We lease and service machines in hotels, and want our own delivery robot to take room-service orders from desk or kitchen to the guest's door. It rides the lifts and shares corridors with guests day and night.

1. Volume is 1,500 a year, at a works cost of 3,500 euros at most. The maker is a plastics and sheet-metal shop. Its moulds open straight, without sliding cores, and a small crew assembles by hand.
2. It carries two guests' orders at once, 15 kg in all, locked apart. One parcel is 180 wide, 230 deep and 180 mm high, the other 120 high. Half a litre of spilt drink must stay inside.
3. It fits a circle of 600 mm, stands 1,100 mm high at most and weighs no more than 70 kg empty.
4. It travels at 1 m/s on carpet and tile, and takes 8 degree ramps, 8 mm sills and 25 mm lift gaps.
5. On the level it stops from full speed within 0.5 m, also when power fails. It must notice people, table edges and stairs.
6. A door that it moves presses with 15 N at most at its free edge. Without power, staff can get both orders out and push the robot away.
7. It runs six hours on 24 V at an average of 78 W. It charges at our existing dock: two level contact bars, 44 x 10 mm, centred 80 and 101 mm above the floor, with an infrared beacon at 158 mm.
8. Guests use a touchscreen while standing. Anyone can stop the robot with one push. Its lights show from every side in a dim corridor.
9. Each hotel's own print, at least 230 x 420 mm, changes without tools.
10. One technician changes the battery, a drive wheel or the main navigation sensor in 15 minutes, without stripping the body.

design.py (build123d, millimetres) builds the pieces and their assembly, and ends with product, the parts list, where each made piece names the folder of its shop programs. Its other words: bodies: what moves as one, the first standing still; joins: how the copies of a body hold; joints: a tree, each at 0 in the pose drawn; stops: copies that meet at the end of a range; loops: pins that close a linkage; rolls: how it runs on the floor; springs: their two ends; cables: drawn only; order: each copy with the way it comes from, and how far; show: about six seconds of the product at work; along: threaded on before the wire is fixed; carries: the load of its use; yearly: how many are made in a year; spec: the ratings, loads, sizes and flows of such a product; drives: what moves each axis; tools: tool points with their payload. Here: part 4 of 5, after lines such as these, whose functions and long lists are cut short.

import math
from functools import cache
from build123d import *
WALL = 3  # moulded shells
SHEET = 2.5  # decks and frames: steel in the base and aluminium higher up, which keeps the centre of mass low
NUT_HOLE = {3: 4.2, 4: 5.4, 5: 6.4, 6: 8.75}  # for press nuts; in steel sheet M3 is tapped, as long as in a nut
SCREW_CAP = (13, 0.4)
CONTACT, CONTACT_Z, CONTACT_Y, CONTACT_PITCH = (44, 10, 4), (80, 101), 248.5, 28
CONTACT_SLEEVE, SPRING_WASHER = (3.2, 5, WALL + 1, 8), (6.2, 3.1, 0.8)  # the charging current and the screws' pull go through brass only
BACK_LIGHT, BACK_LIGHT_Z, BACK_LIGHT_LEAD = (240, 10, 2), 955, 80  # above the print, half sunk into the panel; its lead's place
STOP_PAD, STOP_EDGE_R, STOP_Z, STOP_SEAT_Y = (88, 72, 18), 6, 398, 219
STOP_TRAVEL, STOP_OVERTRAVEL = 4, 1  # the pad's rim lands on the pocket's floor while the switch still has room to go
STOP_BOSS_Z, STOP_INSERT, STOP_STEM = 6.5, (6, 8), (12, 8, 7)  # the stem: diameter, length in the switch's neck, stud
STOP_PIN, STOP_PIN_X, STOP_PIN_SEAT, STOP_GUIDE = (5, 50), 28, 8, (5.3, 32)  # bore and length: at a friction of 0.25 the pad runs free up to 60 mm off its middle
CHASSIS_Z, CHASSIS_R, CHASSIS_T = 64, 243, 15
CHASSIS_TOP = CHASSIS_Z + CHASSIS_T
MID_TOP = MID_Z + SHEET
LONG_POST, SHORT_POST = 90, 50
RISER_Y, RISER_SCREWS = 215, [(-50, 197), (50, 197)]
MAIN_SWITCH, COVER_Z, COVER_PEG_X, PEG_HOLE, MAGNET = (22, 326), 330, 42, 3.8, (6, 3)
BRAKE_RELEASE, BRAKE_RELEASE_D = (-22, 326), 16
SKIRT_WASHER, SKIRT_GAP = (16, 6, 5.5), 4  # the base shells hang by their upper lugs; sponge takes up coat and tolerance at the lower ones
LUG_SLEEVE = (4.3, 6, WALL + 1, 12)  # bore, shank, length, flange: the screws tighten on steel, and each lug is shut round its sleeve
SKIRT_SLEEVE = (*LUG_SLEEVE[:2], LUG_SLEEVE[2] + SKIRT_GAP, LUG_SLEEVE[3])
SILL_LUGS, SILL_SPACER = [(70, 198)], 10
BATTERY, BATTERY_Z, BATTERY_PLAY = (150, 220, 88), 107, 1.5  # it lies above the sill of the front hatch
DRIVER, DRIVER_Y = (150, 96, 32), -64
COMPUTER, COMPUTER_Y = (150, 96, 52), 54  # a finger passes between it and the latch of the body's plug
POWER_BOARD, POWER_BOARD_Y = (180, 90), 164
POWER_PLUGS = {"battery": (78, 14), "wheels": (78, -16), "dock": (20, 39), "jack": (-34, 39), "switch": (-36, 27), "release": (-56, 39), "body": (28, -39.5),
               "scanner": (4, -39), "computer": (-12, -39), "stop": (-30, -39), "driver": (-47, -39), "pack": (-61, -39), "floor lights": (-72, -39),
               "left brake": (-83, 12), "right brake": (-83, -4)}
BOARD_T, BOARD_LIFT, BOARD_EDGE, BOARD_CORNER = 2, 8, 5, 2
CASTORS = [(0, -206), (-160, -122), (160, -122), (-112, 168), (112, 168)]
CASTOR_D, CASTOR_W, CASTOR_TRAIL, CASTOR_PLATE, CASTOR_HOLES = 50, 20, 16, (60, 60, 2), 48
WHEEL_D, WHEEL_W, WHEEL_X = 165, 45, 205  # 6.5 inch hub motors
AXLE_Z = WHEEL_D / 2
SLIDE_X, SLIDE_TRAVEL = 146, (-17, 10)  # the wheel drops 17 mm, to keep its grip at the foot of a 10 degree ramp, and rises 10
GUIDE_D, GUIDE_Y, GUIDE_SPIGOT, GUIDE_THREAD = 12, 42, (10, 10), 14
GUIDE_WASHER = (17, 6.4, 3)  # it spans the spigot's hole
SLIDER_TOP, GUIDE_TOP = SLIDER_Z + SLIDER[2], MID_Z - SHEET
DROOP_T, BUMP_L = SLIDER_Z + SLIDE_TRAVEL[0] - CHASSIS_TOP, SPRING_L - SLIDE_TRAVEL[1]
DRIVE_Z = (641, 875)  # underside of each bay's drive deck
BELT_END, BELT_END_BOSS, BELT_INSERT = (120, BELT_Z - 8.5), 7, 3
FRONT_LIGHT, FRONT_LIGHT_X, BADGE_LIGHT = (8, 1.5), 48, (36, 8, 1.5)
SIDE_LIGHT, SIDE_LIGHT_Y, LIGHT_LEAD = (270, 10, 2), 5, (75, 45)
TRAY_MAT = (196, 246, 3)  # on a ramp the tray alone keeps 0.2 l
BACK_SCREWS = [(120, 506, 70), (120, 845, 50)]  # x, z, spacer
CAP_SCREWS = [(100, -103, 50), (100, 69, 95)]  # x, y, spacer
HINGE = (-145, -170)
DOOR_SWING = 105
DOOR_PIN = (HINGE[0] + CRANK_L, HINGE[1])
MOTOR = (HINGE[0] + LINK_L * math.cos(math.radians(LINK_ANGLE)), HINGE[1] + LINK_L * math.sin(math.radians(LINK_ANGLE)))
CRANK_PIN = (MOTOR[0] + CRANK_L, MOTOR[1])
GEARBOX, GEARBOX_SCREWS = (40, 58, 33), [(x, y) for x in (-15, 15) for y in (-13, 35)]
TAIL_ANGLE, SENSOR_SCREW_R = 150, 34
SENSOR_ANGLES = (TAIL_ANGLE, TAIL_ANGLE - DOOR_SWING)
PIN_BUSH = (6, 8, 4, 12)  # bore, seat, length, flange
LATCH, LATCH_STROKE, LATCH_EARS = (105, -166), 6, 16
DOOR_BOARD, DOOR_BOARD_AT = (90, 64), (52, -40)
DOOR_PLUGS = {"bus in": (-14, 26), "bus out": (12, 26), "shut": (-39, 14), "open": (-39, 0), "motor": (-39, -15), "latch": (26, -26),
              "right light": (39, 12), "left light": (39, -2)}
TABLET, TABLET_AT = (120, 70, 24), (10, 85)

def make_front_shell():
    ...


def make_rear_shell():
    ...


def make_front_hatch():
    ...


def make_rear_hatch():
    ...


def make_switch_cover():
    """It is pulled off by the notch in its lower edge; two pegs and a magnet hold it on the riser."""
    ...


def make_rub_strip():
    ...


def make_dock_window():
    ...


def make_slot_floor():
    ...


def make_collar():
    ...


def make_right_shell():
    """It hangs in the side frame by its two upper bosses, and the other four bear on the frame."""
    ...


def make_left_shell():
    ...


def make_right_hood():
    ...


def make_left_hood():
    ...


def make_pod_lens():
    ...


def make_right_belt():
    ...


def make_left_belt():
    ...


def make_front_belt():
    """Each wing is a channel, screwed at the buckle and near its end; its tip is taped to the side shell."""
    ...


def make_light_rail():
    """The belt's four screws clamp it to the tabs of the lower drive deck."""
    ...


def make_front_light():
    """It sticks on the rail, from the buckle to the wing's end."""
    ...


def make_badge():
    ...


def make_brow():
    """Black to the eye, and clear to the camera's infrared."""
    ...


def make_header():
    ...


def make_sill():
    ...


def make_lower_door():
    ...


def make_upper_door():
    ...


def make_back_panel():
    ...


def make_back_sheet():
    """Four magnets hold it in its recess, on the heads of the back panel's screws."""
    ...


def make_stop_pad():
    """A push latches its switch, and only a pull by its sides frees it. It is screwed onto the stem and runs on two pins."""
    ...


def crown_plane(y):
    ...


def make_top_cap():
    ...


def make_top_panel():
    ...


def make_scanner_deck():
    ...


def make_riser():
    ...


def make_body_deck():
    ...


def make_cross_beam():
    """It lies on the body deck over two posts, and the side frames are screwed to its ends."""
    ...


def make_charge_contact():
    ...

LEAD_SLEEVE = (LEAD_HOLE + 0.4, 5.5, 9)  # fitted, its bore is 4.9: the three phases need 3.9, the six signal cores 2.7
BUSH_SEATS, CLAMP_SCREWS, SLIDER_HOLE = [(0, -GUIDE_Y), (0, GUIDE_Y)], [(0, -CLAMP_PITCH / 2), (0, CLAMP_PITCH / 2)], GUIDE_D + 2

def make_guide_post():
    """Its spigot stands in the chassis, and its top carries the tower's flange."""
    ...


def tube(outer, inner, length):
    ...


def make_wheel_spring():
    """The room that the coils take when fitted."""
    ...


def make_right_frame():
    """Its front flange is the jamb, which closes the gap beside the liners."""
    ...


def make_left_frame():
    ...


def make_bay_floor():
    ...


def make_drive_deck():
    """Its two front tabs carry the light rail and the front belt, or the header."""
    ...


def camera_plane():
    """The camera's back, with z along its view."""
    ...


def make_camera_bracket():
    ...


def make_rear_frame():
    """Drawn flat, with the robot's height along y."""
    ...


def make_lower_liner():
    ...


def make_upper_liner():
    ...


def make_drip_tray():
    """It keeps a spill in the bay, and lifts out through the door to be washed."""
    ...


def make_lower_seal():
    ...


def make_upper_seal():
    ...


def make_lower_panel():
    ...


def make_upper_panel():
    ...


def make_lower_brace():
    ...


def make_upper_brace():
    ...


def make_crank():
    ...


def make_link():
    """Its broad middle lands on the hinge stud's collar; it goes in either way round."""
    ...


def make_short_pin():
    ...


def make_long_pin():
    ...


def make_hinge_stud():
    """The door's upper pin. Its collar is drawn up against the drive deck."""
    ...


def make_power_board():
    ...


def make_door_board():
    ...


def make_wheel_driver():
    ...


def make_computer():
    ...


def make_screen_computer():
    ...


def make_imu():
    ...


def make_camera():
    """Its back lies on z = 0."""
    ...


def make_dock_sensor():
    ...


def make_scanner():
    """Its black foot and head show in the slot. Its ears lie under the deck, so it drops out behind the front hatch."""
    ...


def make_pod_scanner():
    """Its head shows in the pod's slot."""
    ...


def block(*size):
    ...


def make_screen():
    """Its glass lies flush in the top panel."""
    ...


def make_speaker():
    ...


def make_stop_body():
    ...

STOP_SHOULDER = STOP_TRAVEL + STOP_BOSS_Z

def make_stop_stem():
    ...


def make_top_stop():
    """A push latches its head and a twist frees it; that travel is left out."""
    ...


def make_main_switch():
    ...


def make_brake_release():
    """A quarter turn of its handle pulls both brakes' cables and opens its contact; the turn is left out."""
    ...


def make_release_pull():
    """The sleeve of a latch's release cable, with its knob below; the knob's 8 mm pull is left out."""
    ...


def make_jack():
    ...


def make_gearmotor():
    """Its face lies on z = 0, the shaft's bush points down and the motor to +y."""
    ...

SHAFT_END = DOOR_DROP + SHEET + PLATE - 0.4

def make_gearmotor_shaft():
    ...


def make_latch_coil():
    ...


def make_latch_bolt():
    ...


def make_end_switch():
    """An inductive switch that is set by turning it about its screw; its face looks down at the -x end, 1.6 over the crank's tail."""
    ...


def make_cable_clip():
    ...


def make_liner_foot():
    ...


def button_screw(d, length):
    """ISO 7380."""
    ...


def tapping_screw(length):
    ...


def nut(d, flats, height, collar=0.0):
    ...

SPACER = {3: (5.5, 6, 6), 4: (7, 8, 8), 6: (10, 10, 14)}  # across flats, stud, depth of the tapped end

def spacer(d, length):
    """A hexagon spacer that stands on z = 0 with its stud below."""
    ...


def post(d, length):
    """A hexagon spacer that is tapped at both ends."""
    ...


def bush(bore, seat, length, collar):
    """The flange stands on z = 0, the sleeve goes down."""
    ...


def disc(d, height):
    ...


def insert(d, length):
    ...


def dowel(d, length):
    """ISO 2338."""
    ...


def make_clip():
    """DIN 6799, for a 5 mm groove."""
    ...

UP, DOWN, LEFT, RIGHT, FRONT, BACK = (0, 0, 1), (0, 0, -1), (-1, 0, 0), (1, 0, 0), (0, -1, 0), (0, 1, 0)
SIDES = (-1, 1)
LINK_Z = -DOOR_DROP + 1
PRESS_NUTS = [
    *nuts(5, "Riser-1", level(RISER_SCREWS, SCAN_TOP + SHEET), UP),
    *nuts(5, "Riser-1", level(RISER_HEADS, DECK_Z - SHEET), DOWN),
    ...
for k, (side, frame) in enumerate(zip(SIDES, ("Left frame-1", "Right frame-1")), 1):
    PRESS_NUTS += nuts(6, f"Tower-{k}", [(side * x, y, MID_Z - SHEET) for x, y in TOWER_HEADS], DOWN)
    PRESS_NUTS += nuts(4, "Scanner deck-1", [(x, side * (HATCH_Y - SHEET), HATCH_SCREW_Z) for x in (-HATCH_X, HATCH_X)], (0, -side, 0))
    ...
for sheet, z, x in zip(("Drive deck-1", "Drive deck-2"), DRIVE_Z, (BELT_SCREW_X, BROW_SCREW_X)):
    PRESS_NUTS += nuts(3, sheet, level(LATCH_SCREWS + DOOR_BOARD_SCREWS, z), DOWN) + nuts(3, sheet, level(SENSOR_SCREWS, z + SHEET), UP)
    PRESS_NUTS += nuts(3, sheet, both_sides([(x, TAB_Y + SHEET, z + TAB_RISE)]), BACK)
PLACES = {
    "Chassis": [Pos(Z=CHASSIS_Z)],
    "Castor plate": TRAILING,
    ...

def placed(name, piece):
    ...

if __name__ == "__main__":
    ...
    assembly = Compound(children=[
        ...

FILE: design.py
        *placed("Guide post", make_guide_post()),  # Guide post
        *placed("Guide washer", tube(*GUIDE_WASHER)),  # Guide washer
        *placed("Guide foot screw", button_screw(6, 20)),  # Guide foot screw
        *placed("Guide head screw", button_screw(6, 12)),  # Guide head screw
        *placed("Wheel spring", make_wheel_spring()),  # Wheel spring
        *placed("Bump stop", tube(16, GUIDE_D - 0.3, BUMP_L)),  # Bump stop
        *placed("Droop stop", tube(24, GUIDE_D - 0.3, DROOP_T)),  # Droop stop
        *placed("Wheel driver", make_wheel_driver()),  # Wheel driver
        *placed("Computer", make_computer()),  # Computer
        *placed("Case screw", button_screw(4, 8)),  # Case screw
        *placed("Board spacer", spacer(3, BOARD_LIFT)),  # Board spacer
        *placed("Power board", make_power_board()),  # Power board
        *placed("Door board", make_door_board()),  # Door board
        *placed("Board screw", button_screw(3, 6)),  # Board screw
        *placed("Dock sensor", make_dock_sensor()),  # Dock sensor
        *placed("Dock sensor screw", button_screw(3, 6)),  # Dock sensor screw
        *placed("Front shell", make_front_shell()),  # Front shell
        *placed("Rear shell", make_rear_shell()),  # Rear shell
        *placed("Rub strip", make_rub_strip()),  # Rub strip
        *placed("Skirt washer", tube(*SKIRT_WASHER)),  # Skirt washer
        *placed("Skirt sleeve", bush(*SKIRT_SLEEVE)),  # Skirt sleeve
        *placed("Skirt screw", button_screw(4, 16)),  # Skirt screw
        *placed("Lug sleeve", bush(*LUG_SLEEVE)),  # Lug sleeve
        *placed("Lug screw", button_screw(4, 10)),  # Lug screw
        *placed("Charge contact", make_charge_contact()),  # Charge contact
        *placed("Contact sleeve", bush(*CONTACT_SLEEVE)),  # Contact sleeve
        *placed("Contact washer", tube(*SPRING_WASHER)),  # Contact washer
        *placed("Contact screw", button_screw(3, 8)),  # Contact screw
        *placed("Front hatch", make_front_hatch()),  # Front hatch
        *placed("Rear hatch", make_rear_hatch()),  # Rear hatch
        *placed("Switch cover", make_switch_cover()),  # Switch cover
        *placed("Magnet", disc(*MAGNET)),  # Magnet
        *placed("Hatch screw", button_screw(4, 8)),  # Hatch screw
        *placed("Screw cap", disc(*SCREW_CAP)),  # Screw cap
        *placed("Dock window", make_dock_window()),  # Dock window
        *placed("Charge jack", make_jack()),  # Charge jack
        *placed("Jack nut", nut(8, 11, 2)),  # Jack nut
        *placed("Scanner deck", make_scanner_deck()),  # Scanner deck
        *placed("Riser", make_riser()),  # Riser
        *placed("Riser screw", button_screw(5, 10)),  # Riser screw
        *placed("Main switch", make_main_switch()),  # Main switch
        *placed("Brake release", make_brake_release()),  # Brake release
        *placed("Brake release nut", nut(BRAKE_RELEASE_D, 19, 3)),  # Brake release nut
        *placed("Release pull", make_release_pull()),  # Release pull
        *placed("Release nut", nut(6, 10, 3.2)),  # Release nut
        *placed("Short post", spacer(6, SHORT_POST)),  # Short post
        *placed("Post screw", button_screw(6, 12)),  # Post screw
        *placed("Scanner", make_scanner()),  # Scanner
        *placed("Scanner screw", button_screw(4, 8)),  # Scanner screw
        *placed("Inertial sensor", make_imu()),  # Inertial sensor
        *placed("Inertial sensor screw", button_screw(3, 8)),  # Inertial sensor screw
        *placed("Slot floor", make_slot_floor()),  # Slot floor
        *placed("Slot floor screw", button_screw(4, 8)),  # Slot floor screw
        *placed("Collar", make_collar()),  # Collar
        *placed("Collar screw", button_screw(4, 8)),  # Collar screw
        *placed("Body deck", make_body_deck()),  # Body deck
        *placed("Cross beam", make_cross_beam()),  # Cross beam
        *placed("Beam screw", button_screw(6, 40)),  # Beam screw
        *placed("Beam end screw", button_screw(6, 16)),  # Beam end screw
        *placed("Sill spacer", spacer(4, SILL_SPACER)),  # Sill spacer
        *placed("Sill", make_sill()),  # Sill
        *placed("Sill screw", button_screw(4, 8)),  # Sill screw
        *placed("Left frame", make_left_frame()),  # Left frame
        *placed("Right frame", make_right_frame()),  # Right frame
        *placed("Frame screw", button_screw(4, 8)),  # Frame screw
        *placed("Bay floor", make_bay_floor()),  # Bay floor
        *placed("Drive deck", make_drive_deck()),  # Drive deck
        *placed("Shelf screw", button_screw(4, 8)),  # Shelf screw
        *placed("Gearmotor", make_gearmotor()),  # Gearmotor
        *placed("Gearmotor shaft", make_gearmotor_shaft()),  # Gearmotor shaft
        *placed("Gearmotor screw", button_screw(4, 8)),  # Gearmotor screw
        *placed("Crank", make_crank()),  # Crank
        *placed("Crank washer", tube(9, 4.3, 0.8)),  # Crank washer
        *placed("Crank screw", button_screw(4, 8)),  # Crank screw
        *placed("Link", make_link()),  # Link
        *placed("Link bush", bush(*PIN_BUSH)),  # Link bush
        *placed("Hinge bush", bush(*PIN_BUSH)),  # Hinge bush
        *placed("Short pin", make_short_pin()),  # Short pin
        *placed("Long pin", make_long_pin()),  # Long pin
        *placed("Hinge stud", make_hinge_stud()),  # Hinge stud
        *placed("Hinge nut", nut(6, 10, 5.2, 1.8)),  # Hinge nut
        *placed("Clip", make_clip()),  # Clip
        *placed("End switch", make_end_switch()),  # End switch
        *placed("End switch screw", button_screw(3, 10)),  # End switch screw
        *placed("Latch coil", make_latch_coil()),  # Latch coil
        *placed("Latch bolt", make_latch_bolt()),  # Latch bolt
        *placed("Latch screw", button_screw(3, 8)),  # Latch screw
        *placed("Lower panel", make_lower_panel()),  # Lower panel
        *placed("Upper panel", make_upper_panel()),  # Upper panel
        *placed("Lower brace", make_lower_brace()),  # Lower brace
        *placed("Upper brace", make_upper_brace()),  # Upper brace
        *placed("Lower seal", make_lower_seal()),  # Lower seal
        *placed("Upper seal", make_upper_seal()),  # Upper seal
        *placed("Lower door", make_lower_door()),  # Lower door
        *placed("Upper door", make_upper_door()),  # Upper door
        *placed("Door screw", tapping_screw(13)),  # Door screw
        *placed("Camera bracket", make_camera_bracket()),  # Camera bracket
        *placed("Camera", make_camera()),  # Camera
        *placed("Camera screw", button_screw(3, 5)),  # Camera screw
        *placed("Screen computer", make_screen_computer()),  # Screen computer
        *placed("Head screw", button_screw(3, 8)),  # Head screw
        *placed("Left shell", make_left_shell()),  # Left shell
        *placed("Right shell", make_right_shell()),  # Right shell
        *placed("Shell screw", button_screw(4, 8)),  # Shell screw
        *placed("Left hood", make_left_hood()),  # Left hood
        *placed("Right hood", make_right_hood()),  # Right hood
        *placed("Hood screw", tapping_screw(13)),  # Hood screw
        *placed("Pod lens", make_pod_lens()),  # Pod lens
        *placed("Pod lamp", block(60, 8, 2)),  # Pod lamp
        *placed("Pod scanner", make_pod_scanner()),  # Pod scanner
        *placed("Pod scanner screw", tapping_screw(13)),  # Pod scanner screw
        *placed("Left belt", make_left_belt()),  # Left belt
        *placed("Right belt", make_right_belt()),  # Right belt
        *placed("Side light", block(*SIDE_LIGHT)),  # Side light
        *placed("Front belt", make_front_belt()),  # Front belt
        *placed("Belt insert", insert(3, BELT_INSERT)),  # Belt insert
        *placed("Belt end screw", button_screw(3, 8)),  # Belt end screw
        *placed("Light rail", make_light_rail()),  # Light rail
        *placed("Front light", make_front_light()),  # Front light
        *placed("Badge light", block(*BADGE_LIGHT)),  # Badge light
        *placed("Light sleeve", tube(*LEAD_SLEEVE)),  # Light sleeve
        *placed("Badge", make_badge()),  # Badge
        *placed("Header", make_header()),  # Header
        *placed("Header insert", insert(3, 4)),  # Header insert
        *placed("Header screw", button_screw(3, 6)),  # Header screw
        *placed("Brow", make_brow()),  # Brow
        *placed("Face screw", button_screw(3, 10)),  # Face screw
        *placed("Lower liner", make_lower_liner()),  # Lower liner
        *placed("Upper liner", make_upper_liner()),  # Upper liner
        *placed("Liner foot", make_liner_foot()),  # Liner foot
        *placed("Drip tray", make_drip_tray()),  # Drip tray
        *placed("Tray mat", block(*TRAY_MAT)),  # Tray mat
        *placed("Cable clip", make_cable_clip()),  # Cable clip
        *placed("Rear frame", make_rear_frame()),  # Rear frame
        *placed("Rear frame screw", button_screw(4, 8)),  # Rear frame screw
        *placed("Liner screw", tapping_screw(13)),  # Liner screw
        *placed("Low back spacer", spacer(4, BACK_SCREWS[0][2])),  # Low back spacer
        *placed("High back spacer", spacer(4, BACK_SCREWS[1][2])),  # High back spacer
        *placed("Back panel", make_back_panel()),  # Back panel
        *placed("Back screw", button_screw(4, 8)),  # Back screw
        *placed("Back light", block(*BACK_LIGHT)),  # Back light
        *placed("Back sheet", make_back_sheet()),  # Back sheet
        *placed("Low sheet magnet", disc(MAGNET[0], 2)),  # Low sheet magnet
        *placed("High sheet magnet", disc(*MAGNET)),  # High sheet magnet
        *placed("Stop body", make_stop_body()),  # Stop body
        *placed("Stop stem", make_stop_stem()),  # Stop stem
        *placed("Stop nut", nut(22, 27, 5)),  # Stop nut
        *placed("Top stop", make_top_stop()),  # Top stop
        *placed("Stop pad", make_stop_pad()),  # Stop pad
        *placed("Stop insert", insert(*STOP_INSERT)),  # Stop insert
        *placed("Stop pin", dowel(*STOP_PIN)),  # Stop pin
        *placed("Front cap spacer", post(4, CAP_SCREWS[0][2])),  # Front cap spacer
        *placed("Rear cap spacer", post(4, CAP_SCREWS[1][2])),  # Rear cap spacer
        *placed("Cap foot screw", button_screw(4, 8)),  # Cap foot screw
        *placed("Top cap", make_top_cap()),  # Top cap
        *placed("Cap screw", button_screw(4, 8)),  # Cap screw
        *placed("Speaker", make_speaker()),  # Speaker
        *placed("Aerial", block(50, 12, 1)),  # Aerial
        *placed("Top panel", make_top_panel()),  # Top panel
        *placed("Screen", make_screen()),  # Screen
    ])


# ================================================================ the product
STEEL, POWDER, WHITE, GLOSS_BLACK, BLUE_LIGHT = "mild steel S235", "dark grey paint", "#f1f1ef plastic", "#101014 plastic", "#18c4ff plastic"
ALLOY = "aluminium 5052-H32"


def made(name, material, finish, **more):
    return {"folder": name.lower().replace(" ", "_"), "material": material, "finish": finish, **more}


def bought(name, finish, grams, **more):
    return {"bought": name, "finish": finish, "grams": grams, **more}


def thread(male, d, start, end, pitch=None):
    return {"male": male, "d": d, "pitch": pitch or {3: 0.5, 4: 0.7, 6: 1, 8: 1.25}[d], "from": start, "to": end}


def bought_spacer(d, length):
    flats, stud, depth = SPACER[d]
    threads = [thread(True, d, (0, 0, 0), (0, 0, -stud)), thread(False, d, (0, 0, length), (0, 0, length - depth))]
    return bought(f"steel hexagon spacer M{d} x {length}, male and female", "zinc steel", round(0.0068 * flats**2 * length, 1), material="steel", threads=threads)


def bought_post(d, length):
    flats, _, depth = SPACER[d]
    threads = [thread(False, d, (0, 0, z), (0, 0, z + way * depth)) for z, way in ((0, 1), (length, -1))]
    return bought(f"steel hexagon spacer M{d} x {length}, female at both ends", "zinc steel", round(0.0064 * flats**2 * length, 1), material="steel", threads=threads)


BRAKE = "thin spring-applied brake 6 N m with hand release lever, 24 V 15 W, 90 x 18, disc for a 34 mm square hub"
STOP_SWITCH = "emergency stop switch 22 mm, ISO 13850, push to latch and pull to release, 2 NC, stem with M6 stud"
DOOR_MOTOR = "worm gear motor 24 V 10 rpm with encoder, 2.5 N m, slip clutch 3 N m, 58 x 40, shaft 8 mm with two flats and M4 end"

# Every machine screw and stud has a locking patch; pivots have nylon-insert nuts.
PIECES = {
    "Chassis": made("Chassis", STEEL, POWDER),
    "Castor plate": bought("light swivel castor, wheel 50 x 20 non-marking, 64 high, plate 60 x 60, 40 kg", "zinc steel", 86),
    "Castor fork": bought("light swivel castor, wheel 50 x 20 non-marking, 64 high, plate 60 x 60, 40 kg", "zinc steel", 93),
    "Castor wheel": bought("light swivel castor, wheel 50 x 20 non-marking, 64 high, plate 60 x 60, 40 kg", "grey", 33, material="rubber"),
    "Castor screw": {"bought": "ISO7380 M6x8"},
    "Floor light": bought("LED bar 24 V 1.5 W, blue, constant current, self-adhesive", BLUE_LIGHT, 6),
    "Floor sleeve": bought("rubber cable sleeve 7.4 x 5.5 x 18", "black rubber", 0.4, material="rubber"),
    "Drop sensor": bought("time-of-flight drop sensor 5 V, 4 degree beam, looks 25 degrees down", "black plastic", 12),
    "Drop sensor screw": {"bought": "ISO7380 M4x8"},
    "Tower": made("Tower", STEEL, POWDER),
    "Tower screw": {"bought": "ISO4762 M5x8"},
    "Battery rail": made("Battery rail", STEEL, POWDER),
    "Rail screw": {"bought": "ISO4762 M5x8"},
    "Battery": bought("lithium battery pack 24 V 30 Ah with protection board, thermistor and a gauge on CAN", "#24508c plastic", 4600),
    "Battery bracket": made("Battery bracket", STEEL, POWDER),
    "Battery pad": bought("self-adhesive foam pad 60 x 60 x 6", "dark grey", 2, material="foam"),
    "Bracket screw": {"bought": "ISO7380 M4x8"},
    "M3 press nut": {"bought": "CLINCH M3"},
    "M4 press nut": {"bought": "CLINCH M4"},
    "M5 press nut": {"bought": "CLINCH M5"},
    "M6 press nut": {"bought": "CLINCH M6"},
    "Middle deck": made("Middle deck", STEEL, POWDER),
    "Middle deck screw": {"bought": "ISO7380 M6x12"},
    "Tower post": bought_spacer(6, LONG_POST),
    "Grommet": bought("push-in cable grommet, hole 20, bore 15, panel 2.5", "black rubber", 1, material="rubber", flexible=True),
    "Long post": bought_post(6, LONG_POST),
    "Post foot screw": {"bought": "ISO7380 M6x12"},
    "Axle": made("Axle", "steel C45", "blackened steel"),
    "Lead sleeve": bought("rubber cable sleeve 7.4 x 5.5 x 9", "black rubber", 0.2, material="rubber"),
    "Wheel plug": bought("keyed hub motor plug 12 x 20, 3 pins of 15 A and 6 signal pins, with rubber tail", "black rubber", 6, material="rubber"),
    "Stator": bought("outer-rotor brushless motor kit 124 x 24, 24 V 150 W, 6 N m, with 4096-count sensor", "steel", 1190, material="steel"),
    "Winding": bought("outer-rotor brushless motor kit 124 x 24, 24 V 150 W, 6 N m, with 4096-count sensor", "copper", 70, material="copper"),
    "Rotor sensor": bought("outer-rotor brushless motor kit 124 x 24, 24 V 150 W, 6 N m, with 4096-count sensor", "green plastic", 10),
    "Hub drum": made("Hub drum", "aluminium A380", "aluminium"),
    "Rotor": bought("outer-rotor brushless motor kit 124 x 24, 24 V 150 W, 6 N m, with 4096-count sensor", "steel", 450, material="steel"),
    "Hub cover": made("Hub cover", "aluminium A380", "aluminium"),
    "Tyre": bought("solid tyre 165 x 45, non-marking", "dark grey rubber", 330, material="rubber"),
    "Bearing inner": {"bought": "BEARING 6202"},
    "Bearing outer": {"bought": "BEARING 6202"},
    "Hub screw": {"bought": "ISO7380 M4x10"},
    "Hub plug": bought("push-in plug, hole 16, head 20", "black plastic", 0.6, material="HDPE"),
    "Brake body": bought(BRAKE, "zinc steel", 690, material="steel"),
    "Brake disc": bought(BRAKE, "dark grey", 40),
    "Slider": made("Slider", "aluminium 6061-T6", "aluminium"),
    "Ball bush": bought("linear ball bush 12 x 21 x 57, long, 657 N", "steel", 80, material="steel"),
    "Axle clamp": made("Axle clamp", STEEL, "zinc steel"),
    "Clamp screw": {"bought": "ISO4762 M6x20"},
    "Guide post": made("Guide post", "hardened shaft steel", "steel"),
    "Guide washer": bought("thick washer DIN 7349 M6, 17 x 3", "zinc steel", 4.6, material="steel"),
    "Guide foot screw": {"bought": "ISO7380 M6x20"},
    "Guide head screw": {"bought": "ISO7380 M6x12"},
    "Wheel spring": made("Wheel spring", "spring steel", "blackened steel"),
    "Bump stop": bought("polyurethane spring tube 16 x 11.7 x 30", "black rubber", 3.3, material="rubber"),
    "Droop stop": bought("polyurethane washer 24 x 11.7 x 4", "black rubber", 1.6, material="rubber"),
    "Wheel driver": bought("two-channel hub servo driver 24 V, 15 A a channel, CAN, with logic supply and enable input", "black paint", 450, material="aluminium"),
    "Computer": bought("fanless navigation computer 24 V 20 W with terminated CAN", "dark grey paint", 950, material="aluminium"),
    "Case screw": {"bought": "ISO7380 M4x8"},
    "Board spacer": bought_spacer(3, BOARD_LIFT),
    "Power board": made("Power board", "FR4", "green"),
    "Door board": made("Door board", "FR4", "green"),
    "Board screw": {"bought": "ISO7380 M3x6"},
    "Dock sensor": bought("infrared docking receiver 5 V", "black plastic", 12),
    "Dock sensor screw": {"bought": "ISO7380 M3x6"},
    "Front shell": made("Front shell", "ABS", WHITE),
    "Rear shell": made("Rear shell", "ABS", WHITE),
    "Rub strip": made("Rub strip", "PC", "#1430b4 plastic", flexible=True),
    "Skirt washer": bought("self-adhesive sponge rubber washer 16 x 6 x 5.5", "black rubber", 0.3, material="foam"),
    "Skirt sleeve": bought("flanged steel spacer sleeve 4.3 x 6 x 8, flange 12", "zinc steel", 1.5, material="steel"),
    "Skirt screw": {"bought": "ISO7380 M4x16"},
    "Lug sleeve": bought("flanged steel spacer sleeve 4.3 x 6 x 4, flange 12", "zinc steel", 1.1, material="steel"),
    "Lug screw": {"bought": "ISO7380 M4x10"},
    "Charge contact": made("Charge contact", "brass C360", "nickel"),
    "Contact sleeve": bought("flanged brass sleeve 3.2 x 5 x 4, flange 8", "brass", 0.6, material="brass"),
    "Contact washer": bought("spring lock washer M3, DIN 127 B, 3.1 x 6.2 x 0.8", "zinc steel", 0.12, material="steel"),
    "Contact screw": {"bought": "ISO7380 M3x8"},
    "Front hatch": made("Front hatch", "ABS", WHITE),
    "Rear hatch": made("Rear hatch", "ABS", WHITE),
    "Switch cover": made("Switch cover", "ABS", WHITE),
    "Magnet": {"bought": "MAGNET 6x3"},
    "Hatch screw": {"bought": "ISO7380 M4x8"},
    "Screw cap": bought("self-adhesive screw cap 13 x 0.4", WHITE, 0.07, material="PVC", flexible=True),
    "Dock window": made("Dock window", "PC", GLOSS_BLACK, flexible=True),
    "Charge jack": {"bought": "JACK 5.5x2.1"},
    "Jack nut": bought("panel nut M8 x 1", "nickel", 1, threads=[thread(False, 8, (0, 0, 0), (0, 0, 2), 1)]),
    "Scanner deck": made("Scanner deck", ALLOY, POWDER),
    "Riser": made("Riser", STEEL, POWDER),
    "Riser screw": {"bought": "ISO7380 M5x10"},
    "Main switch": {"bought": "SWITCH rocker"},
    "Brake release": bought("quarter-turn freewheel handle 16 mm, detented, with two Bowden cables and 1 NC contact", "yellow plastic", 40, threads=[thread(True, 16, (0, 0, 0), (0, 0, -16), 1)]),
    "Brake release nut": bought("panel nut M16 x 1", "nickel", 3, threads=[thread(False, 16, (0, 0, 0), (0, 0, 3), 1)]),
    "Release pull": bought("latch release cable with pull knob, sleeve M6", "red plastic", 6, threads=[thread(True, 6, (0, 0, 0), (0, 0, 10))]),
    "Release nut": {"bought": "ISO4035 M6"},
    "Short post": bought_spacer(6, SHORT_POST),
    "Post screw": {"bought": "ISO7380 M6x12"},
    "Scanner": bought("laser scanner 270 degrees, 12 V 4 W", "black plastic", 190),
    "Scanner screw": {"bought": "ISO7380 M4x8"},
    "Inertial sensor": bought("inertial sensor module 5 V", "black plastic", 15),
    "Inertial sensor screw": {"bought": "ISO7380 M3x8"},
    "Slot floor": made("Slot floor", "ABS", "#d8d8da plastic"),
    "Slot floor screw": {"bought": "ISO7380 M4x8"},
    "Collar": made("Collar", "ABS", WHITE),
    "Collar screw": {"bought": "ISO7380 M4x8"},
    "Body deck": made("Body deck", STEEL, POWDER),
    "Cross beam": made("Cross beam", "aluminium 6061-T6", "aluminium"),
    "Beam screw": {"bought": "ISO7380 M6x40"},
    "Beam end screw": {"bought": "ISO7380 M6x16"},
    "Sill spacer": bought_spacer(4, SILL_SPACER),
    "Sill": made("Sill", "ABS", WHITE),
    "Sill screw": {"bought": "ISO7380 M4x8"},
    "Left frame": made("Left frame", ALLOY, POWDER),
    "Right frame": made("Right frame", ALLOY, POWDER),
    "Frame screw": {"bought": "ISO7380 M4x8"},
    "Bay floor": made("Bay floor", ALLOY, POWDER),
    "Drive deck": made("Drive deck", ALLOY, POWDER),
    "Shelf screw": {"bought": "ISO7380 M4x8"},
    "Gearmotor": bought(DOOR_MOTOR, "zinc steel", 350, threads=[thread(False, 4, (x, y, 0), (x, y, 6)) for x, y in GEARBOX_SCREWS]),
    "Gearmotor shaft": bought(DOOR_MOTOR, "steel", 12, threads=[thread(False, 4, (0, 0, -SHAFT_END), (0, 0, 10 - SHAFT_END))]),
    "Gearmotor screw": {"bought": "ISO7380 M4x8"},
    "Crank": made("Crank", "structural steel S355", "zinc steel"),
    "Crank washer": {"bought": "ISO7089 M4"},
    "Crank screw": {"bought": "ISO7380 M4x8"},
    "Link": made("Link", STEEL, "zinc steel"),
    "Link bush": bought("flanged plain bush 6 x 8 x 4, flange 12, plastic", "dark grey plastic", 0.22, material="PA6"),
    "Hinge bush": bought("flanged plain bush 6 x 8 x 4, flange 12, plastic", "dark grey plastic", 0.22, material="PA6"),
    "Short pin": made("Short pin", "cold-heading steel C10C", "zinc steel"),
    "Long pin": made("Long pin", "cold-heading steel C10C", "zinc steel"),
    "Hinge stud": made("Hinge stud", "free-cutting steel 11SMnPb30", "zinc steel"),
    "Hinge nut": {"bought": "ISO7040 M6"},
    "Clip": {"bought": "DIN6799 5"},
    "End switch": bought("inductive proximity switch 24 V NPN, 8 mm block, range 3 mm", "black plastic", 4),
    "End switch screw": {"bought": "ISO7380 M3x10"},
    "Latch coil": bought("solenoid bolt 24 V 5 W, stroke 6, sprung to lock, with cable release", "zinc steel", 38),
    "Latch bolt": bought("solenoid bolt 24 V 5 W, stroke 6, sprung to lock, with cable release", "steel", 6),
    "Latch screw": {"bought": "ISO7380 M3x8"},
    "Lower panel": made("Lower panel", ALLOY, "white paint"),
    "Upper panel": made("Upper panel", ALLOY, "white paint"),
    "Lower brace": made("Lower brace", "aluminium 6061-T6", "white paint"),
    "Upper brace": made("Upper brace", "aluminium 6061-T6", "white paint"),
    "Lower seal": made("Lower seal", "foam", "dark grey"),
    "Upper seal": made("Upper seal", "foam", "dark grey"),
    "Lower door": made("Lower door", "ABS", WHITE),
    "Upper door": made("Upper door", "ABS", WHITE),
    "Door screw": {"bought": "TAPPING 3.9x13"},
    "Camera bracket": made("Camera bracket", STEEL, POWDER),
    "Camera": bought("infrared depth camera, 75 degree field, USB, 5 V 2 W", "black plastic", 25),
    "Camera screw": {"bought": "ISO7380 M3x5"},
    "Screen computer": bought("screen computer 24 V 8 W with audio amplifier, USB, terminated CAN, Wi-Fi and 4G", "dark grey paint", 220, material="aluminium"),
    "Head screw": {"bought": "ISO7380 M3x8"},
    "Left shell": made("Left shell", "ABS", WHITE),
    "Right shell": made("Right shell", "ABS", WHITE),
    "Shell screw": {"bought": "ISO7380 M4x8"},
    "Left hood": made("Left hood", "ABS", WHITE),
    "Right hood": made("Right hood", "ABS", WHITE),
    "Hood screw": {"bought": "TAPPING 3.9x13"},
    "Pod lens": made("Pod lens", "PC", BLUE_LIGHT),
    "Pod lamp": bought("LED bar 24 V 1 W, blue, constant current, self-adhesive", BLUE_LIGHT, 3),
    "Pod scanner": bought("small laser scanner 5 V 1 W", "black plastic", 45),
    "Pod scanner screw": {"bought": "TAPPING 3.9x13"},
    "Left belt": made("Left belt", "PC", BLUE_LIGHT),
    "Right belt": made("Right belt", "PC", BLUE_LIGHT),
    "Side light": bought("LED strip 24 V 2 W, 60 a metre, blue, constant current, self-adhesive", BLUE_LIGHT, 8),
    "Front belt": made("Front belt", "PC", BLUE_LIGHT),
    "Belt insert": {"bought": "INSERT M3x3"},
    "Belt end screw": {"bought": "ISO7380 M3x8"},
    "Light rail": made("Light rail", ALLOY, "white paint"),
    "Front light": bought("LED strip 24 V 1.1 W, 60 a metre, blue, constant current, self-adhesive", BLUE_LIGHT, 4),
    "Badge light": bought("LED strip 24 V 0.3 W, 60 a metre, blue, constant current, self-adhesive", BLUE_LIGHT, 1),
    "Light sleeve": bought("rubber cable sleeve 7.4 x 5.5 x 9", "black rubber", 0.2, material="rubber"),
    "Badge": made("Badge", "PC", GLOSS_BLACK),
    "Header": made("Header", "ABS", WHITE),
    "Header insert": {"bought": "INSERT M3x4"},
    "Header screw": {"bought": "ISO7380 M3x6"},
    "Brow": made("Brow", "PC", GLOSS_BLACK),
    "Face screw": {"bought": "ISO7380 M3x10"},
    "Lower liner": made("Lower liner", "ABS", "light grey plastic"),
    "Upper liner": made("Upper liner", "ABS", "light grey plastic"),
    "Liner foot": {"bought": "FOOT 20x10"},
    "Drip tray": made("Drip tray", "ABS", "light grey plastic"),
    "Tray mat": bought("fleece mat 196 x 246 x 3 with 30 g of superabsorbent, holds 0.6 l under 2 kPa", "dark grey", 40, material="foam", flexible=True),
    "Cable clip": bought("self-adhesive cable clip 24 x 20, nylon", "black plastic", 2, material="PA6"),
    "Rear frame": made("Rear frame", ALLOY, POWDER),
    "Rear frame screw": {"bought": "ISO7380 M4x8"},
    "Liner screw": {"bought": "TAPPING 3.9x13"},
    "Low back spacer": bought_spacer(4, BACK_SCREWS[0][2]),
    "High back spacer": bought_spacer(4, BACK_SCREWS[1][2]),
    "Back panel": made("Back panel", "ABS", WHITE),
    "Back screw": {"bought": "ISO7380 M4x8"},
    "Back light": bought("sealed LED strip 24 V 2 W, 240 x 10 x 2, blue, frosted, constant current, self-adhesive", BLUE_LIGHT, 8),
    "Back sheet": made("Back sheet", "ABS", WHITE),
    "Low sheet magnet": {"bought": "MAGNET 6x2"},
    "High sheet magnet": {"bought": "MAGNET 6x3"},
    "Stop body": bought(STOP_SWITCH, "black plastic", 40, threads=[thread(True, 22, (0, 0, 0), (0, 0, -14), 1)]),
    "Stop stem": bought(STOP_SWITCH, "steel", 12, threads=[thread(True, STOP_INSERT[0], (0, 0, STOP_SHOULDER), (0, 0, STOP_SHOULDER + STOP_STEM[2]))]),
    "Stop nut": bought("panel nut M22 x 1", "black plastic", 4, threads=[thread(False, 22, (0, 0, 0), (0, 0, 5), 1)]),
    "Top stop": bought("emergency stop switch 22 mm, ISO 13850, 40 mm head, push to latch and twist to release, 2 NC", "#c8141e plastic", 60, threads=[thread(True, 22, (0, 0, 0), (0, 0, -14), 1)]),
    "Stop pad": made("Stop pad", "ABS", "#c8141e plastic"),
    "Stop insert": {"bought": "INSERT M6x8"},
    "Stop pin": {"bought": "ISO2338 5x50"},
    "Front cap spacer": bought_post(4, CAP_SCREWS[0][2]),
    "Rear cap spacer": bought_post(4, CAP_SCREWS[1][2]),
    "Cap foot screw": {"bought": "ISO7380 M4x8"},
    "Top cap": made("Top cap", "PC-ABS", GLOSS_BLACK),
    "Cap screw": {"bought": "ISO7380 M4x8"},
    "Speaker": bought("loudspeaker 50 x 16, 4 ohm, 3 W", "black paint", 38),
    "Aerial": bought("Wi-Fi and 4G aerial, self-adhesive", "black plastic", 2),
    "Top panel": made("Top panel", "PC", GLOSS_BLACK),
    "Screen": bought("10.1 inch touchscreen 5 V 4 W", "#4a5068 plastic", 380, material="glass"),
}


def every(*names):
    return [f"{name}-{k + 1}" for name in names for k in range(len(PLACES[name]))]


def some(name, *numbers):
    return [f"{name}-{k}" for k in numbers]


def share(k, *names):
    """The copies of the first (0) or second (1) of two like sets: left and right, or lower and upper."""
    return [copy for name in names for copy in every(name)[k * len(PLACES[name]) // 2:(k + 1) * len(PLACES[name]) // 2]]


def put(copies, way=UP, travel=60):
    return {"put": every(copies) if isinstance(copies, str) else copies, "from": way, "travel": travel}


def first(copies):
    return {"put": every(copies) if isinstance(copies, str) else copies}


def group(name, steps, way, travel):
    return [{"group": name, "steps": steps}, put(["@" + name], way, travel)]


def nuts_in(sheet):
    """The press nuts of a sheet, by the way that they stand out."""
    found = {}
    for d in NUT_HOLE:
        for copy, (_, owner, _, way) in zip(every(f"M{d} press nut"), [entry for entry in PRESS_NUTS if entry[0] == d]):
            if owner == sheet:
                found.setdefault(way, []).append(copy)
    return found


def with_nuts(sheet):
    return [first([sheet]), *[put(copies, way, 8) for way, copies in nuts_in(sheet).items()]]


HANDS, BAYS, CORNERS = ("left", "right"), ("lower", "upper"), ("front", "left front", "right front", "left rear", "right rear")
BODIES, JOINTS, JOINS, STOPS, LOOPS, SPRINGS, DRIVES = {"frame": ["Chassis-1"]}, [], [], [], [], [], []


def join(how, a, b):
    JOINS.extend([x, y, how] for x, y in zip(a, b if len(b) > 1 else b * len(a)))


for k, hand in enumerate(HANDS):
    side, slider, wheel = SIDES[k], f"{hand} slider", f"{hand} wheel"
    BODIES[slider] = share(k, "Slider", "Ball bush", "Axle clamp", "Clamp screw", "Axle", "Lead sleeve", "Wheel plug", "Stator", "Winding", "Rotor sensor", "Bearing inner", "Brake body")
    BODIES[wheel] = share(k, "Hub drum", "Rotor", "Hub cover", "Tyre", "Bearing outer", "Hub screw", "Hub plug", "Brake disc")
    JOINTS += [
        {"name": f"{hand} suspension", "type": "slide", "on": "frame", "moves": slider, "at": [side * SLIDE_X, 0, AXLE_Z], "axis": UP, "range": SLIDE_TRAVEL},
        {"name": wheel, "type": "hinge", "on": slider, "moves": wheel, "at": [side * WHEEL_X, 0, AXLE_Z], "axis": RIGHT},
    ]
    STOPS += [{"joint": f"{hand} suspension", "at": at, "between": share(k, "Slider", stop)[:2]} for at, stop in zip(SLIDE_TRAVEL, ("Droop stop", "Bump stop"))]
    SPRINGS += [{"copy": copy, "from": ["frame", [side * SLIDE_X, y, GUIDE_TOP]], "to": [slider, [side * SLIDE_X, y, SLIDER_TOP]]} for copy, (_, y) in zip(share(k, "Wheel spring"), BUSH_SEATS)]
    # 139 rpm is 1.2 m/s; the brake gives 6 N m: 77 kg on a 10 degree ramp ask 5.4, and the empty robot's rear castors would lift at 6.8
    DRIVES.append({"joint": wheel, "by": share(k, "Stator", "Rotor"), "rated": 6, "peak": 14, "speed": 834, "brake": True})
    join("press", share(k, "Stator", "Lead sleeve", "Wheel plug"), share(k, "Axle"))
    join("press", share(k, "Bearing outer", "Hub plug"), share(k, "Hub cover", "Hub drum", "Hub drum"))
    join("glue", share(k, "Rotor", "Tyre"), share(k, "Hub drum"))
    join("glue", share(k, "Bearing inner"), share(k, "Axle"))  # retaining compound, as on the ball bushes
    join("glue", share(k, "Ball bush"), share(k, "Slider"))
    join("press", share(k, "Bump stop", "Droop stop"), 2 * share(k, "Guide post"))

for k, (corner, (x, y)) in enumerate(zip(CORNERS, CASTORS)):
    fork, wheel = f"{corner} fork", f"{corner} castor"
    BODIES[fork], BODIES[wheel] = some("Castor fork", k + 1), some("Castor wheel", k + 1)
    JOINTS += [
        {"name": f"{corner} swivel", "type": "hinge", "on": "frame", "moves": fork, "at": [x, y, CHASSIS_Z], "axis": UP},
        {"name": wheel, "type": "hinge", "on": fork, "moves": wheel, "at": [x, y - CASTOR_TRAIL, CASTOR_D / 2], "axis": RIGHT},
    ]

for k, (bay, z) in enumerate(zip(BAYS, DRIVE_Z)):
    door, crank, link, latch, name = f"{bay} door", f"{bay} crank", f"{bay} link", f"{bay} latch", bay.capitalize()
    BODIES[door] = every(f"{name} door", f"{name} panel", f"{name} brace", f"{name} seal") + share(k, "Door screw", "Short pin") + some("Clip", 2 * k + 1, 2 * k + 2) + some("Hinge bush", 2 * k + 2)
    BODIES[crank] = share(k, "Gearmotor shaft", "Crank", "Crank washer", "Crank screw", "Long pin") + some("Clip", 5 + k)  # the clipped pins may also turn in crank and door
    BODIES[link], BODIES[latch] = share(k, "Link", "Link bush"), share(k, "Latch bolt")
    JOINTS += [
        {"name": latch, "type": "slide", "on": "frame", "moves": latch, "at": [*LATCH, z], "axis": UP, "range": [0, LATCH_STROKE]},
        {"name": door, "type": "hinge", "on": "frame", "moves": door, "at": [*HINGE, z], "axis": DOWN, "range": [0, DOOR_SWING], "after": {latch: LATCH_STROKE}},
        {"name": crank, "type": "hinge", "on": "frame", "moves": crank, "at": [*MOTOR, z], "axis": DOWN, "range": [0, DOOR_SWING], "after": {latch: LATCH_STROKE}},
        {"name": link, "type": "hinge", "on": crank, "moves": link, "at": [*CRANK_PIN, z + LINK_Z], "axis": UP},
    ]
    STOPS.append({"joint": latch, "at": 0, "between": share(k, "Latch bolt", "Latch coil")})
    LOOPS.append({"between": [link, door], "at": [*DOOR_PIN, z + LINK_Z], "axis": UP})
    DRIVES += [
        {"joint": crank, "by": share(k, "Gearmotor", "Gearmotor shaft"), "rated": 2.5, "peak": 3, "speed": 60},  # it reverses at 1 N m, except in the last 3 degrees, where it squeezes the seal; the clutch slips at 10 N on the free edge
        {"joint": latch, "by": share(k, "Latch coil", "Latch bolt"), "rated": 5, "peak": 8, "speed": 30},  # it only lifts, while the motor holds the door against its seal; its own spring locks
    ]
    join("press", share(k, "Link bush"), share(k, "Link"))
    join("press", share(k, "Hinge bush"), share(k, "Bay floor") + every(f"{name} panel"))
    join("weld", every(f"{name} brace"), every(f"{name} panel"))
    join("rests", share(k, "Drip tray"), every(f"{name} liner"))
    join("rests", share(k, "Tray mat"), share(k, "Drip tray"))
    join("glue", every(f"{name} seal"), every(f"{name} panel"))
    join("glue", share(k, "Liner foot"), every(f"{name} liner"))

BODIES["stop button"] = every("Stop stem", "Stop pad", "Stop insert", "Stop pin")
JOINTS.append({"name": "stop", "type": "slide", "on": "frame", "moves": "stop button", "at": [0, STOP_SEAT_Y, STOP_Z], "axis": FRONT, "range": [0, STOP_TRAVEL], "holds_by": every("Stop stem", "Stop body")})
STOPS.append({"joint": "stop", "at": STOP_TRAVEL, "between": every("Stop pad", "Back panel")})
BODIES["switch cover"] = every("Switch cover", "Magnet")

JOINTS.append({"name": "switch cover", "type": "slide", "on": "frame", "moves": "switch cover", "at": [0, RISER_Y, COVER_Z], "axis": BACK, "range": [0, 45], "loose": True})  # its magnet holds it on the riser

for sheet in dict.fromkeys(entry[1] for entry in PRESS_NUTS):
    join("press", sum(nuts_in(sheet).values(), []), [sheet])

# Magnets, speakers and the stop pad's pins are glued; the rest sticks by tape, and the screw caps peel off
join("glue", every("Magnet"), every("Switch cover"))
join("glue", every("Battery pad"), every("Battery bracket"))
join("glue", every("Cable clip"), every("Rear frame"))
join("snap", every("Clip"), every("Short pin", "Long pin"))
join("snap", every("Grommet"), every("Middle deck"))
join("snap", every("Main switch"), every("Riser"))
join("glue", every("Floor light", "Skirt washer"), every("Chassis"))
join("glue", every("Screw cap"), [hatch for hatch in every("Front hatch", "Rear hatch") for _ in SIDES])
join("glue", every("Low sheet magnet", "High sheet magnet"), every("Back sheet"))
join("magnet", every("Low sheet magnet", "High sheet magnet"), some("Back screw", 1, 3, 2, 4))
join("press", every("Header insert"), every("Header"))
join("press", every("Belt insert"), every("Front belt"))
join("press", every("Stop insert"), every("Stop pad"))
join("glue", every("Stop pin"), every("Stop pad"))
join("press", every("Floor sleeve"), every("Chassis"))
join("glue", every("Rub strip"), every("Front shell", "Rear shell"))
join("glue", every("Pod lens"), every("Left hood", "Right hood"))
join("glue", every("Left belt", "Right belt", "Pod lamp"), 2 * every("Left shell", "Right shell"))
join("glue", every("Side light"), every("Left frame", "Right frame"))
join("glue", every("Back light"), every("Back panel"))
join("glue", every("Front light", "Badge light"), every("Light rail"))
join("glue", every("Left shell", "Right shell"), every("Front belt"))
join("press", every("Light sleeve"), every("Left frame", "Right frame") + 3 * every("Light rail"))
join("glue", every("Badge"), every("Front belt"))
join("glue", every("Speaker", "Aerial", "Top panel"), every("Top cap"))
join("glue", every("Dock window", "Brow", "Screen"), every("Rear hatch", "Header", "Top panel"))


def wheel_steps(k):
    """The wheels go in from below once the shells are on, and come out the same way."""
    out, inward = (SIDES[k], 0, 0), (-SIDES[k], 0, 0)
    inboard, outboard = zip(share(k, "Bearing inner"), share(k, "Bearing outer"))
    drum_steps = [first(share(k, "Hub drum")), put(outboard, inward), put(share(k, "Rotor"), inward), put(share(k, "Tyre"), out)]
    hub = [
        first(share(k, "Axle")),
        *[put([sleeve], way, 15) for sleeve, way in zip(share(k, "Lead sleeve"), (UP, DOWN))],
        put(share(k, "Stator", "Winding", "Rotor sensor"), out),
        *group(f"{HANDS[k]} drum", drum_steps, out, 70),
        *group(f"{HANDS[k]} cover", [first(share(k, "Hub cover")), put(inboard, out, 20)], inward, 80),
        put(share(k, "Hub screw"), inward, 20),
        put(share(k, "Hub plug"), out, 10),
        put(share(k, "Brake body", "Brake disc"), inward, 60),
        put(share(k, "Wheel plug"), inward, 20),
    ]
    return [*group(f"{HANDS[k]} hub", hub, DOWN, 170), put(share(k, "Axle clamp"), DOWN, 40), put(share(k, "Clamp screw"), DOWN, 50)]


def slider_steps(k):
    return group(f"{HANDS[k]} slider set", [first(share(k, "Slider")), put(share(k, "Ball bush"), DOWN, 70)], UP, 130)


def bay_steps(k):
    name, pins, clips = BAYS[k].capitalize(), share(k, "Short pin"), some("Clip", 2 * k + 1, 5 + k, 2 * k + 2)
    bushes, spacers, screws = share(k, "Hinge bush"), every("Board spacer")[4 * k + 4:4 * k + 8], every("Board screw")[4 * k + 4:4 * k + 8]
    deck = [
        *with_nuts(f"Drive deck-{k + 1}"),
        put(share(k, "Hinge stud"), DOWN, 20),
        put(share(k, "Hinge nut"), UP, 20),
        put(share(k, "Gearmotor", "Gearmotor shaft"), UP, 40),
        put(share(k, "Gearmotor screw", "End switch"), DOWN, 30),
        put(share(k, "End switch screw"), DOWN, 30),
        put(share(k, "Latch coil", "Latch bolt"), UP, 40),
        put(share(k, "Latch screw") + spacers, UP, 40),
        put(share(k, "Door board"), UP, 40),
        put(screws, UP, 30),
    ]
    if k:
        view = tuple(camera_plane().z_dir)
        eye = [first("Camera bracket"), put("Camera", view, 20), put("Camera screw", view, 20)]
        deck += [*group("eye", eye, UP, 40), put("Screen computer", UP, 40), put("Head screw", UP, 40)]
    door = [
        {"group": f"{BAYS[k]} leaf", "steps": [first(f"{name} panel"), put(f"{name} brace", FRONT, 30)]},
        first([f"@{BAYS[k]} leaf"]),
        put(f"{name} seal", BACK, 20),
        put(bushes[1:], UP, 10),
        *group(f"{BAYS[k]} link set", [first(share(k, "Link")), put(share(k, "Link bush"), DOWN, 10)], UP, 20),
        put(share(k, "Crank"), DOWN, 20),
        put(pins[:1] + share(k, "Long pin"), UP, 15),
        put(clips[:2], RIGHT, 12),
        *group(f"{BAYS[k]} drive", deck, UP, 40),
        put(share(k, "Crank washer"), DOWN, 20),
        put(share(k, "Crank screw"), DOWN, 20),
        *group(f"{BAYS[k]} floor", [*with_nuts(f"Bay floor-{k + 1}"), put(bushes[:1], UP, 10)], DOWN, 40),
        put(pins[1:], UP, 15),
        put(clips[2:], RIGHT, 12),
    ]
    return group(f"{BAYS[k]} bay", door, UP, 540)


def side_steps(k):
    name, out, inward = HANDS[k].capitalize(), (SIDES[k], 0, 0), (-SIDES[k], 0, 0)
    shell = [
        first(f"{name} shell"),
        put(share(k, "Pod scanner"), inward, 70),
        put(share(k, "Pod scanner screw"), inward, 30),
        put(share(k, "Pod lamp") + every(f"{name} belt"), out, 60),
        put(f"{name} hood", out, 40),
        put(share(k, "Hood screw"), inward, 30),
        put(share(k, "Pod lens"), out, 30),
    ]
    return [put(some("Light sleeve", k + 1), out, 15), put(share(k, "Side light"), out, 10), *group(f"{HANDS[k]} side", shell, out, 110)]


def tub_steps(k):
    return group(f"{BAYS[k]} tub", [first(f"{BAYS[k].capitalize()} liner"), put(share(k, "Liner foot"), DOWN, 20), {"put": share(k, "Drip tray"), "path": [(0, 0, 10), (0, -300, 0)]}, {"put": share(k, "Tray mat"), "path": [(0, 0, 40), (0, -300, 0)]}], BACK, 400)


def bracket_steps(k):
    out = (0, SIDES[k], 0)
    padded = [first(share(k, "Battery bracket")), put(share(k, "Battery pad"), (0, -SIDES[k], 0), 30)]
    return [*group(f"{('front', 'rear')[k]} bracket", padded, out, 170), put(share(k, "Bracket screw"), out, 20)]


ORDER = [
    first("Chassis"),
    *[put([f"Castor {part}-{k + 1}" for part in ("plate", "fork", "wheel")], DOWN, 30) for k in range(len(CASTORS))],
    put(every("Castor screw", "Floor light", "Floor sleeve", "Drop sensor", "Skirt washer"), DOWN, 70),
    put("Guide post", UP, 20),
    put(every("Drop sensor screw", "Guide washer"), DOWN, 30),
    put("Guide foot screw", DOWN, 30),
    put("Droop stop", UP, 130),
    *slider_steps(0),
    *slider_steps(1),
    put("Wheel spring", UP, 60),
    put("Bump stop", UP, 50),
    *group("left tower", with_nuts("Tower-1"), UP, 130),
    *group("right tower", with_nuts("Tower-2"), UP, 130),
    put(every("Tower screw", "Guide head screw"), UP, 130),
    put("Battery rail", BACK, 230),
    put("Rail screw", UP, 130),
    *bracket_steps(1),
    *group("electronics", [
        *with_nuts("Middle deck-1"),
        put(every("Grommet", "Wheel driver", "Computer") + every("Board spacer")[:4], UP, 70),
        put(every("Case screw", "Power board"), UP, 70),
        put(every("Board screw")[:4], UP, 70),
        put("Dock sensor", BACK, 20),
        put("Dock sensor screw", BACK, 20),
        put("Long post", UP, 30),
        put("Post foot screw", DOWN, 30),
    ], UP, 60),
    put(every("Middle deck screw", "Tower post"), UP, 30),
    *group("front skirt", [first("Front shell"), put(["Rub strip-1"], FRONT, 260)], FRONT, 270),
    *[put(share(0, part), DOWN, 40) for part in ("Skirt sleeve", "Skirt screw")],
    *[put(some(part, 1, 2), UP, 30) for part in ("Lug sleeve", "Lug screw")],
    *group("scanner level", [
        *with_nuts("Scanner deck-1"),
        *group("rear riser", with_nuts("Riser-1"), UP, 60),
        put("Inertial sensor", UP, 60),
        put(share(0, "Riser screw") + every("Release pull"), DOWN, 20),
        put(every("Release nut", "Inertial sensor screw"), UP, 40),
        put(every("Main switch", "Brake release"), BACK, 35),
        put("Brake release nut", FRONT, 35),
    ], UP, 60),
    put(every("Short post") + some("Post screw", 1, 2), UP, 30),
    put("Slot floor", UP, 70),
    put("Slot floor screw", UP, 30),
    *group("waist", [first("Body deck"), put("Collar", DOWN, 30), put("Collar screw", DOWN, 20)], UP, 30),
    put(some("Post screw", 3) + share(1, "Riser screw") + every("Sill spacer", "Cross beam"), UP, 30),
    put("Beam screw", UP, 50),
    *group("rear skirt", [first("Rear shell"), put(["Rub strip-2"], BACK, 260), put("Charge contact", BACK, 20),
                          *[put(f"Contact {part}", FRONT, 20) for part in ("sleeve", "washer", "screw")]], BACK, 270),
    *[put(share(1, part), DOWN, 40) for part in ("Skirt sleeve", "Skirt screw")],
    put(some("Lug sleeve", 3, 4, 5, 6), UP, 20),
    put(some("Lug screw", 3, 4, 5, 6) + every("Sill"), UP, 40),
    put("Sill screw", UP, 40),
    *group("left upright", with_nuts("Left frame-1"), UP, 40),
    *group("right upright", with_nuts("Right frame-1"), UP, 40),
    put(share(0, "Beam end screw"), LEFT, 20),
    put(share(1, "Beam end screw"), RIGHT, 20),
    put("Frame screw", UP, 30),
    *bay_steps(0),
    *bay_steps(1),
    put(share(0, "Shelf screw"), LEFT, 20),
    put(share(1, "Shelf screw"), RIGHT, 20),
    *group("front lights", [first("Light rail"), put(some("Light sleeve", 3, 4, 5), FRONT, 15), put(every("Front light", "Badge light"), FRONT, 10)], FRONT, 60),
    *side_steps(0),
    *side_steps(1),
    put(share(0, "Shell screw"), FRONT, 60),
    put(share(1, "Shell screw"), BACK, 60),
    *group("lintel", [first("Header"), put("Header insert", BACK, 10)], FRONT, 40),
    *group("buckle", [first("Front belt"), put("Belt insert", BACK, 10)], FRONT, 40),
    put("Face screw", FRONT, 20),
    put(every("Header screw", "Belt end screw"), BACK, 20),
    put(every("Badge", "Brow", "Lower door", "Upper door"), FRONT, 90),
    put("Door screw", BACK, 20),
    *group("roof", [
        first("Top cap"),
        put(every("Speaker", "Aerial", "Front cap spacer", "Rear cap spacer"), DOWN, 40),
        put("Cap screw", UP, 30),
        put("Top stop", UP, 60),
        put(some("Stop nut", 2), DOWN, 60),
        *group("display", [first("Top panel"), put("Screen", tuple(-crown_plane(0).z_dir), 20)], UP, 30),
    ], UP, 120),
    put("Cap foot screw", DOWN, 20),
    *tub_steps(0),
    *tub_steps(1),
    *group("rear wall", [*with_nuts("Rear frame-1"), put("Cable clip", BACK, 20)], BACK, 100),
    put(every("Rear frame screw", "Liner screw", "Low back spacer", "High back spacer"), BACK, 60),
    *group("back", [
        first("Back panel"),
        put("Back light", BACK, 10),
        *group("stop set", [first("Stop pad"), put(every("Stop insert", "Stop pin"), FRONT, 15), put(every("Stop body", "Stop stem"), FRONT, 50)], BACK, 70),
        put(some("Stop nut", 1), FRONT, 50),
    ], BACK, 90),
    put("Back screw", BACK, 30),
    *group("poster", [first("Back sheet"), put(every("Low sheet magnet", "High sheet magnet"), FRONT, 10)], BACK, 20),
    *wheel_steps(0),
    *wheel_steps(1),
    {"put": every("Scanner"), "path": [(0, 0, -46), (0, -110, 0)]},
    put("Scanner screw", DOWN, 20),
    put("Battery", FRONT, 380),
    *bracket_steps(0),
    *group("dock hatch", [first("Rear hatch"), put(every("Dock window", "Charge jack"), BACK, 30), put("Jack nut", FRONT, 20)], BACK, 60),
    *group("switch lid", [first("Switch cover"), put("Magnet", FRONT, 10)], BACK, 40),
    put("Front hatch", FRONT, 50),
    *[put(share(k, part), (0, side, 0), 30) for part in ("Hatch screw", "Screw cap") for k, side in enumerate(SIDES)],
]

JACKET, RED, SIGNAL = "black rubber", "red rubber", "grey rubber"


def cable(d, finish, *corners, fixed=99, on="frame"):
    """A cable along straight runs, bent at four diameters where there is room. Corners after the first few lie on a moving body."""
    points = [Vector(p) for p in corners]
    runs = [b - a for a, b in zip(points, points[1:])]
    through = [(0, points[0], runs[0])]
    for k, (into, out) in enumerate(zip(runs, runs[1:]), 1):
        room = min(into.length * (0.95 if k == 1 else 0.48), out.length * (0.95 if k == len(runs) - 1 else 0.48))
        half, into, out = math.radians(into.get_angle(out)) / 2, into.normalized(), out.normalized()
        back = min(max(4 * d * math.tan(half), 2 * d), room)
        crest = points[k] + (out - into) * (back / (2 + 2 * math.cos(half)))
        through += [(k, points[k] - into * back, into), (k, crest, into + out), (k, points[k] + out * back, out)]
    through.append((len(runs), points[-1], runs[-1]))
    return {"d": d, "finish": finish, "through": [["frame" if k < fixed else on, tuple(at), tuple(way.normalized())] for k, at, way in through]}


def pair(d, *corners, **body):
    """A red and a black wire side by side."""
    return [cable(d, finish, *[Vector(p) + Vector(1, 1, 1) * (0.4 * d * way) for p in corners], **body) for finish, way in ((RED, 1), (JACKET, -1))]


def power_plug(name, rise, aside=0):
    """The way down into a socket of the power board."""
    x, y, z = POWER_PLUGS[name][0], POWER_BOARD_Y + POWER_PLUGS[name][1] + aside, MID_TOP + BOARD_LIFT + BOARD_T
    return [(x, y, z + rise), (x, y, z + 1)]


def door_plug(name, bay, z, aside=0):
    """The way down into a socket of a door board, from that height above its deck."""
    x, y = (a + b for a, b in zip(DOOR_BOARD_AT, DOOR_PLUGS[name]))
    return [(x + aside, y, DRIVE_Z[bay] + z), (x + aside, y, DRIVE_Z[bay] + SHEET + BOARD_LIFT + BOARD_T + 1)]


def case_socket(side, y, z, out):
    """The way into a socket on the side of the driver or the computer."""
    return [(side * out, y, MID_TOP + z), (side * 80, y, MID_TOP + z)]


def computer_socket(side, k, out, z):
    """The way down from that height into one of its four sockets a side."""
    y = COMPUTER_Y + 14 * k - 21
    return [(side * out, y, z), *case_socket(side, y, 26, out)]


def tablet_socket(x, side, out):
    at = (TABLET_AT[0] + x, TABLET_AT[1] + side * 39, DRIVE_Z[1] + SHEET + 12)
    return [(at[0], at[1] + side * out, at[2]), at]


def on_side(side, *points):
    return [(side * x, y, z) for x, y, z in points]


# Rails
#   battery  24 V (21 to 29.4), 30 Ah, 30 A through its own protection; charged at 4 A from the dock contacts (F4, D1) or the jack (F5, D2), so that
#            neither feeds the other; the power board reads both, and a live jack holds K1 open
#   logic    24 V, 4.5 A: battery, F2, main switch; each lead that leaves it has its own fuse: floor lights, the wheel driver's logic and the second stop
#            contact 0.5 A; computer, first stop contact and body (door boards, screen computer) 2 A; on each door board, lights 0.5 A and end switches 0.25 A
#   drive    24 V, 12.5 A rated, 25 A peak: battery, F1, relays K1 and K2 in series, each coil through its own contact of both stop buttons in series;
#            K1 closes first and charges the rail through R1, and the board checks each relay for a weld before every start
#   brakes   24 V, 0.6 A each and half of that to hold: logic rail, first stop contact, Q5; without power the handle behind the switch cover frees them
#            by two Bowden cables; its contact opens K2, so a robot that is free to be pushed can't drive
#   door     24 V, 2 A: drive rail, F3, and 0.5 A for each latch; so either stop button cuts wheels, doors and latches, closes the brakes and leaves the computers on
#   scanner  12 V, 1 A, from U1 on the power board; 5 V, 2 A, from each computer for its sensors; 3.3 V from U2 on each board
# Who is driven or read by what, and by which cable
#   wheel motors, 15 A peak each, and their rotor sensors: wheel driver, wheel lead (3 x 1 mm2 and 6 signal cores), whose arch over the deck gives the slider its slack
#   brakes, back stop button and the hand release's contact: power board, each by its own lead; top stop button: the back one, by its lead; the second stop contact also enables the wheel driver
#   door motors, 0.7 A, and their encoders: H-bridge U3 and controller of that bay's door board; latches: Q1; end switches: two inputs; belt, pod and back lights: Q2; each by its own lead
#   scanner, inertial, drop and dock sensors: computer, each by its own lead; battery gauge, wheel driver, the three boards and screen computer: computer, by CAN,
#            whose two ends are the computers, each with its 120 ohm terminator
#   screen, camera, pod scanners, speakers and aerials: screen computer, each by its own lead; there are no fans
# Stairs: the pod scanners see the floor of both tyre tracks metres ahead and behind, and the robot slows to 0.3 m/s where they lose it; the drop sensors then
#   look 110 mm beyond the leading centre castor and 150 mm beyond the rear ones, and with 0.1 s to react it stops in 55
# Ramps: the inertial sensor holds it to 0.4 m/s on a slope
# The six signal cores in each hub are drawn as one; the other plugs, ring terminals and the splices of lights that share a socket are left out
LOW, HIGH = DRIVE_Z
SWITCH_LEADS = [tuple(Vector(MOTOR) + Vector(SENSOR_SCREW_R + 6, 0).rotate(Axis.Z, angle))[:2] for angle in SENSOR_ANGLES]
PACK_SOCKET, CONTACT_LEAD_Y = (-BATTERY[1] / 2 - 8, BATTERY_Z + 70), CONTACT_Y - WALL - 3.5
UNDER_FLOOR, OVER_FLOOR, RELEASE_END = CHASSIS_Z - 8, CHASSIS_TOP + 12, RISER_Y - 28
PHASES = [Vector(1.05, 0).rotate(Axis.Z, 90 + 120 * k) for k in range(3)]
CABLES = [
    cable(7, RED, (46, *PACK_SOCKET), (46, -150, PACK_SOCKET[1]), (92, -150, 172), (92, 100, 172), (112, 140, 172), (112, 140, 280), *power_plug("battery", 65)),
    cable(3, SIGNAL, (-54, *PACK_SOCKET), (-54, -140, PACK_SOCKET[1]), (-92, -140, 172), (-92, 100, 172), (-112, 135, 172), (-112, 135, 250), *power_plug("pack", 35)),
    cable(7, RED, *power_plug("wheels", 50)[::-1], (128, 80, 278), (124, -76, 278), *case_socket(1, DRIVER_Y - 12, 14, 124)),
    cable(4, SIGNAL, *power_plug("driver", 50)[::-1], (-130, 105, 270), (-124, -76, 270), *case_socket(-1, DRIVER_Y - 12, 14, 124)),
    cable(5, RED, *power_plug("computer", 52)[::-1], (20, 98, 267), *computer_socket(1, 3, 99, 264)),
    cable(3, RED, (-14, CONTACT_LEAD_Y, CONTACT_Z[0]), (-14, 232, CONTACT_Z[0]), (-14, 216, 96), (-116, 142, 100), (-116, 142, 266), *power_plug("dock", 51, 2)),
    cable(3, JACKET, (-14, CONTACT_LEAD_Y, CONTACT_Z[1]), (-14, 222, CONTACT_Z[1]), (-112, 145, 118), (-112, 145, 260), *power_plug("dock", 45, -2)),
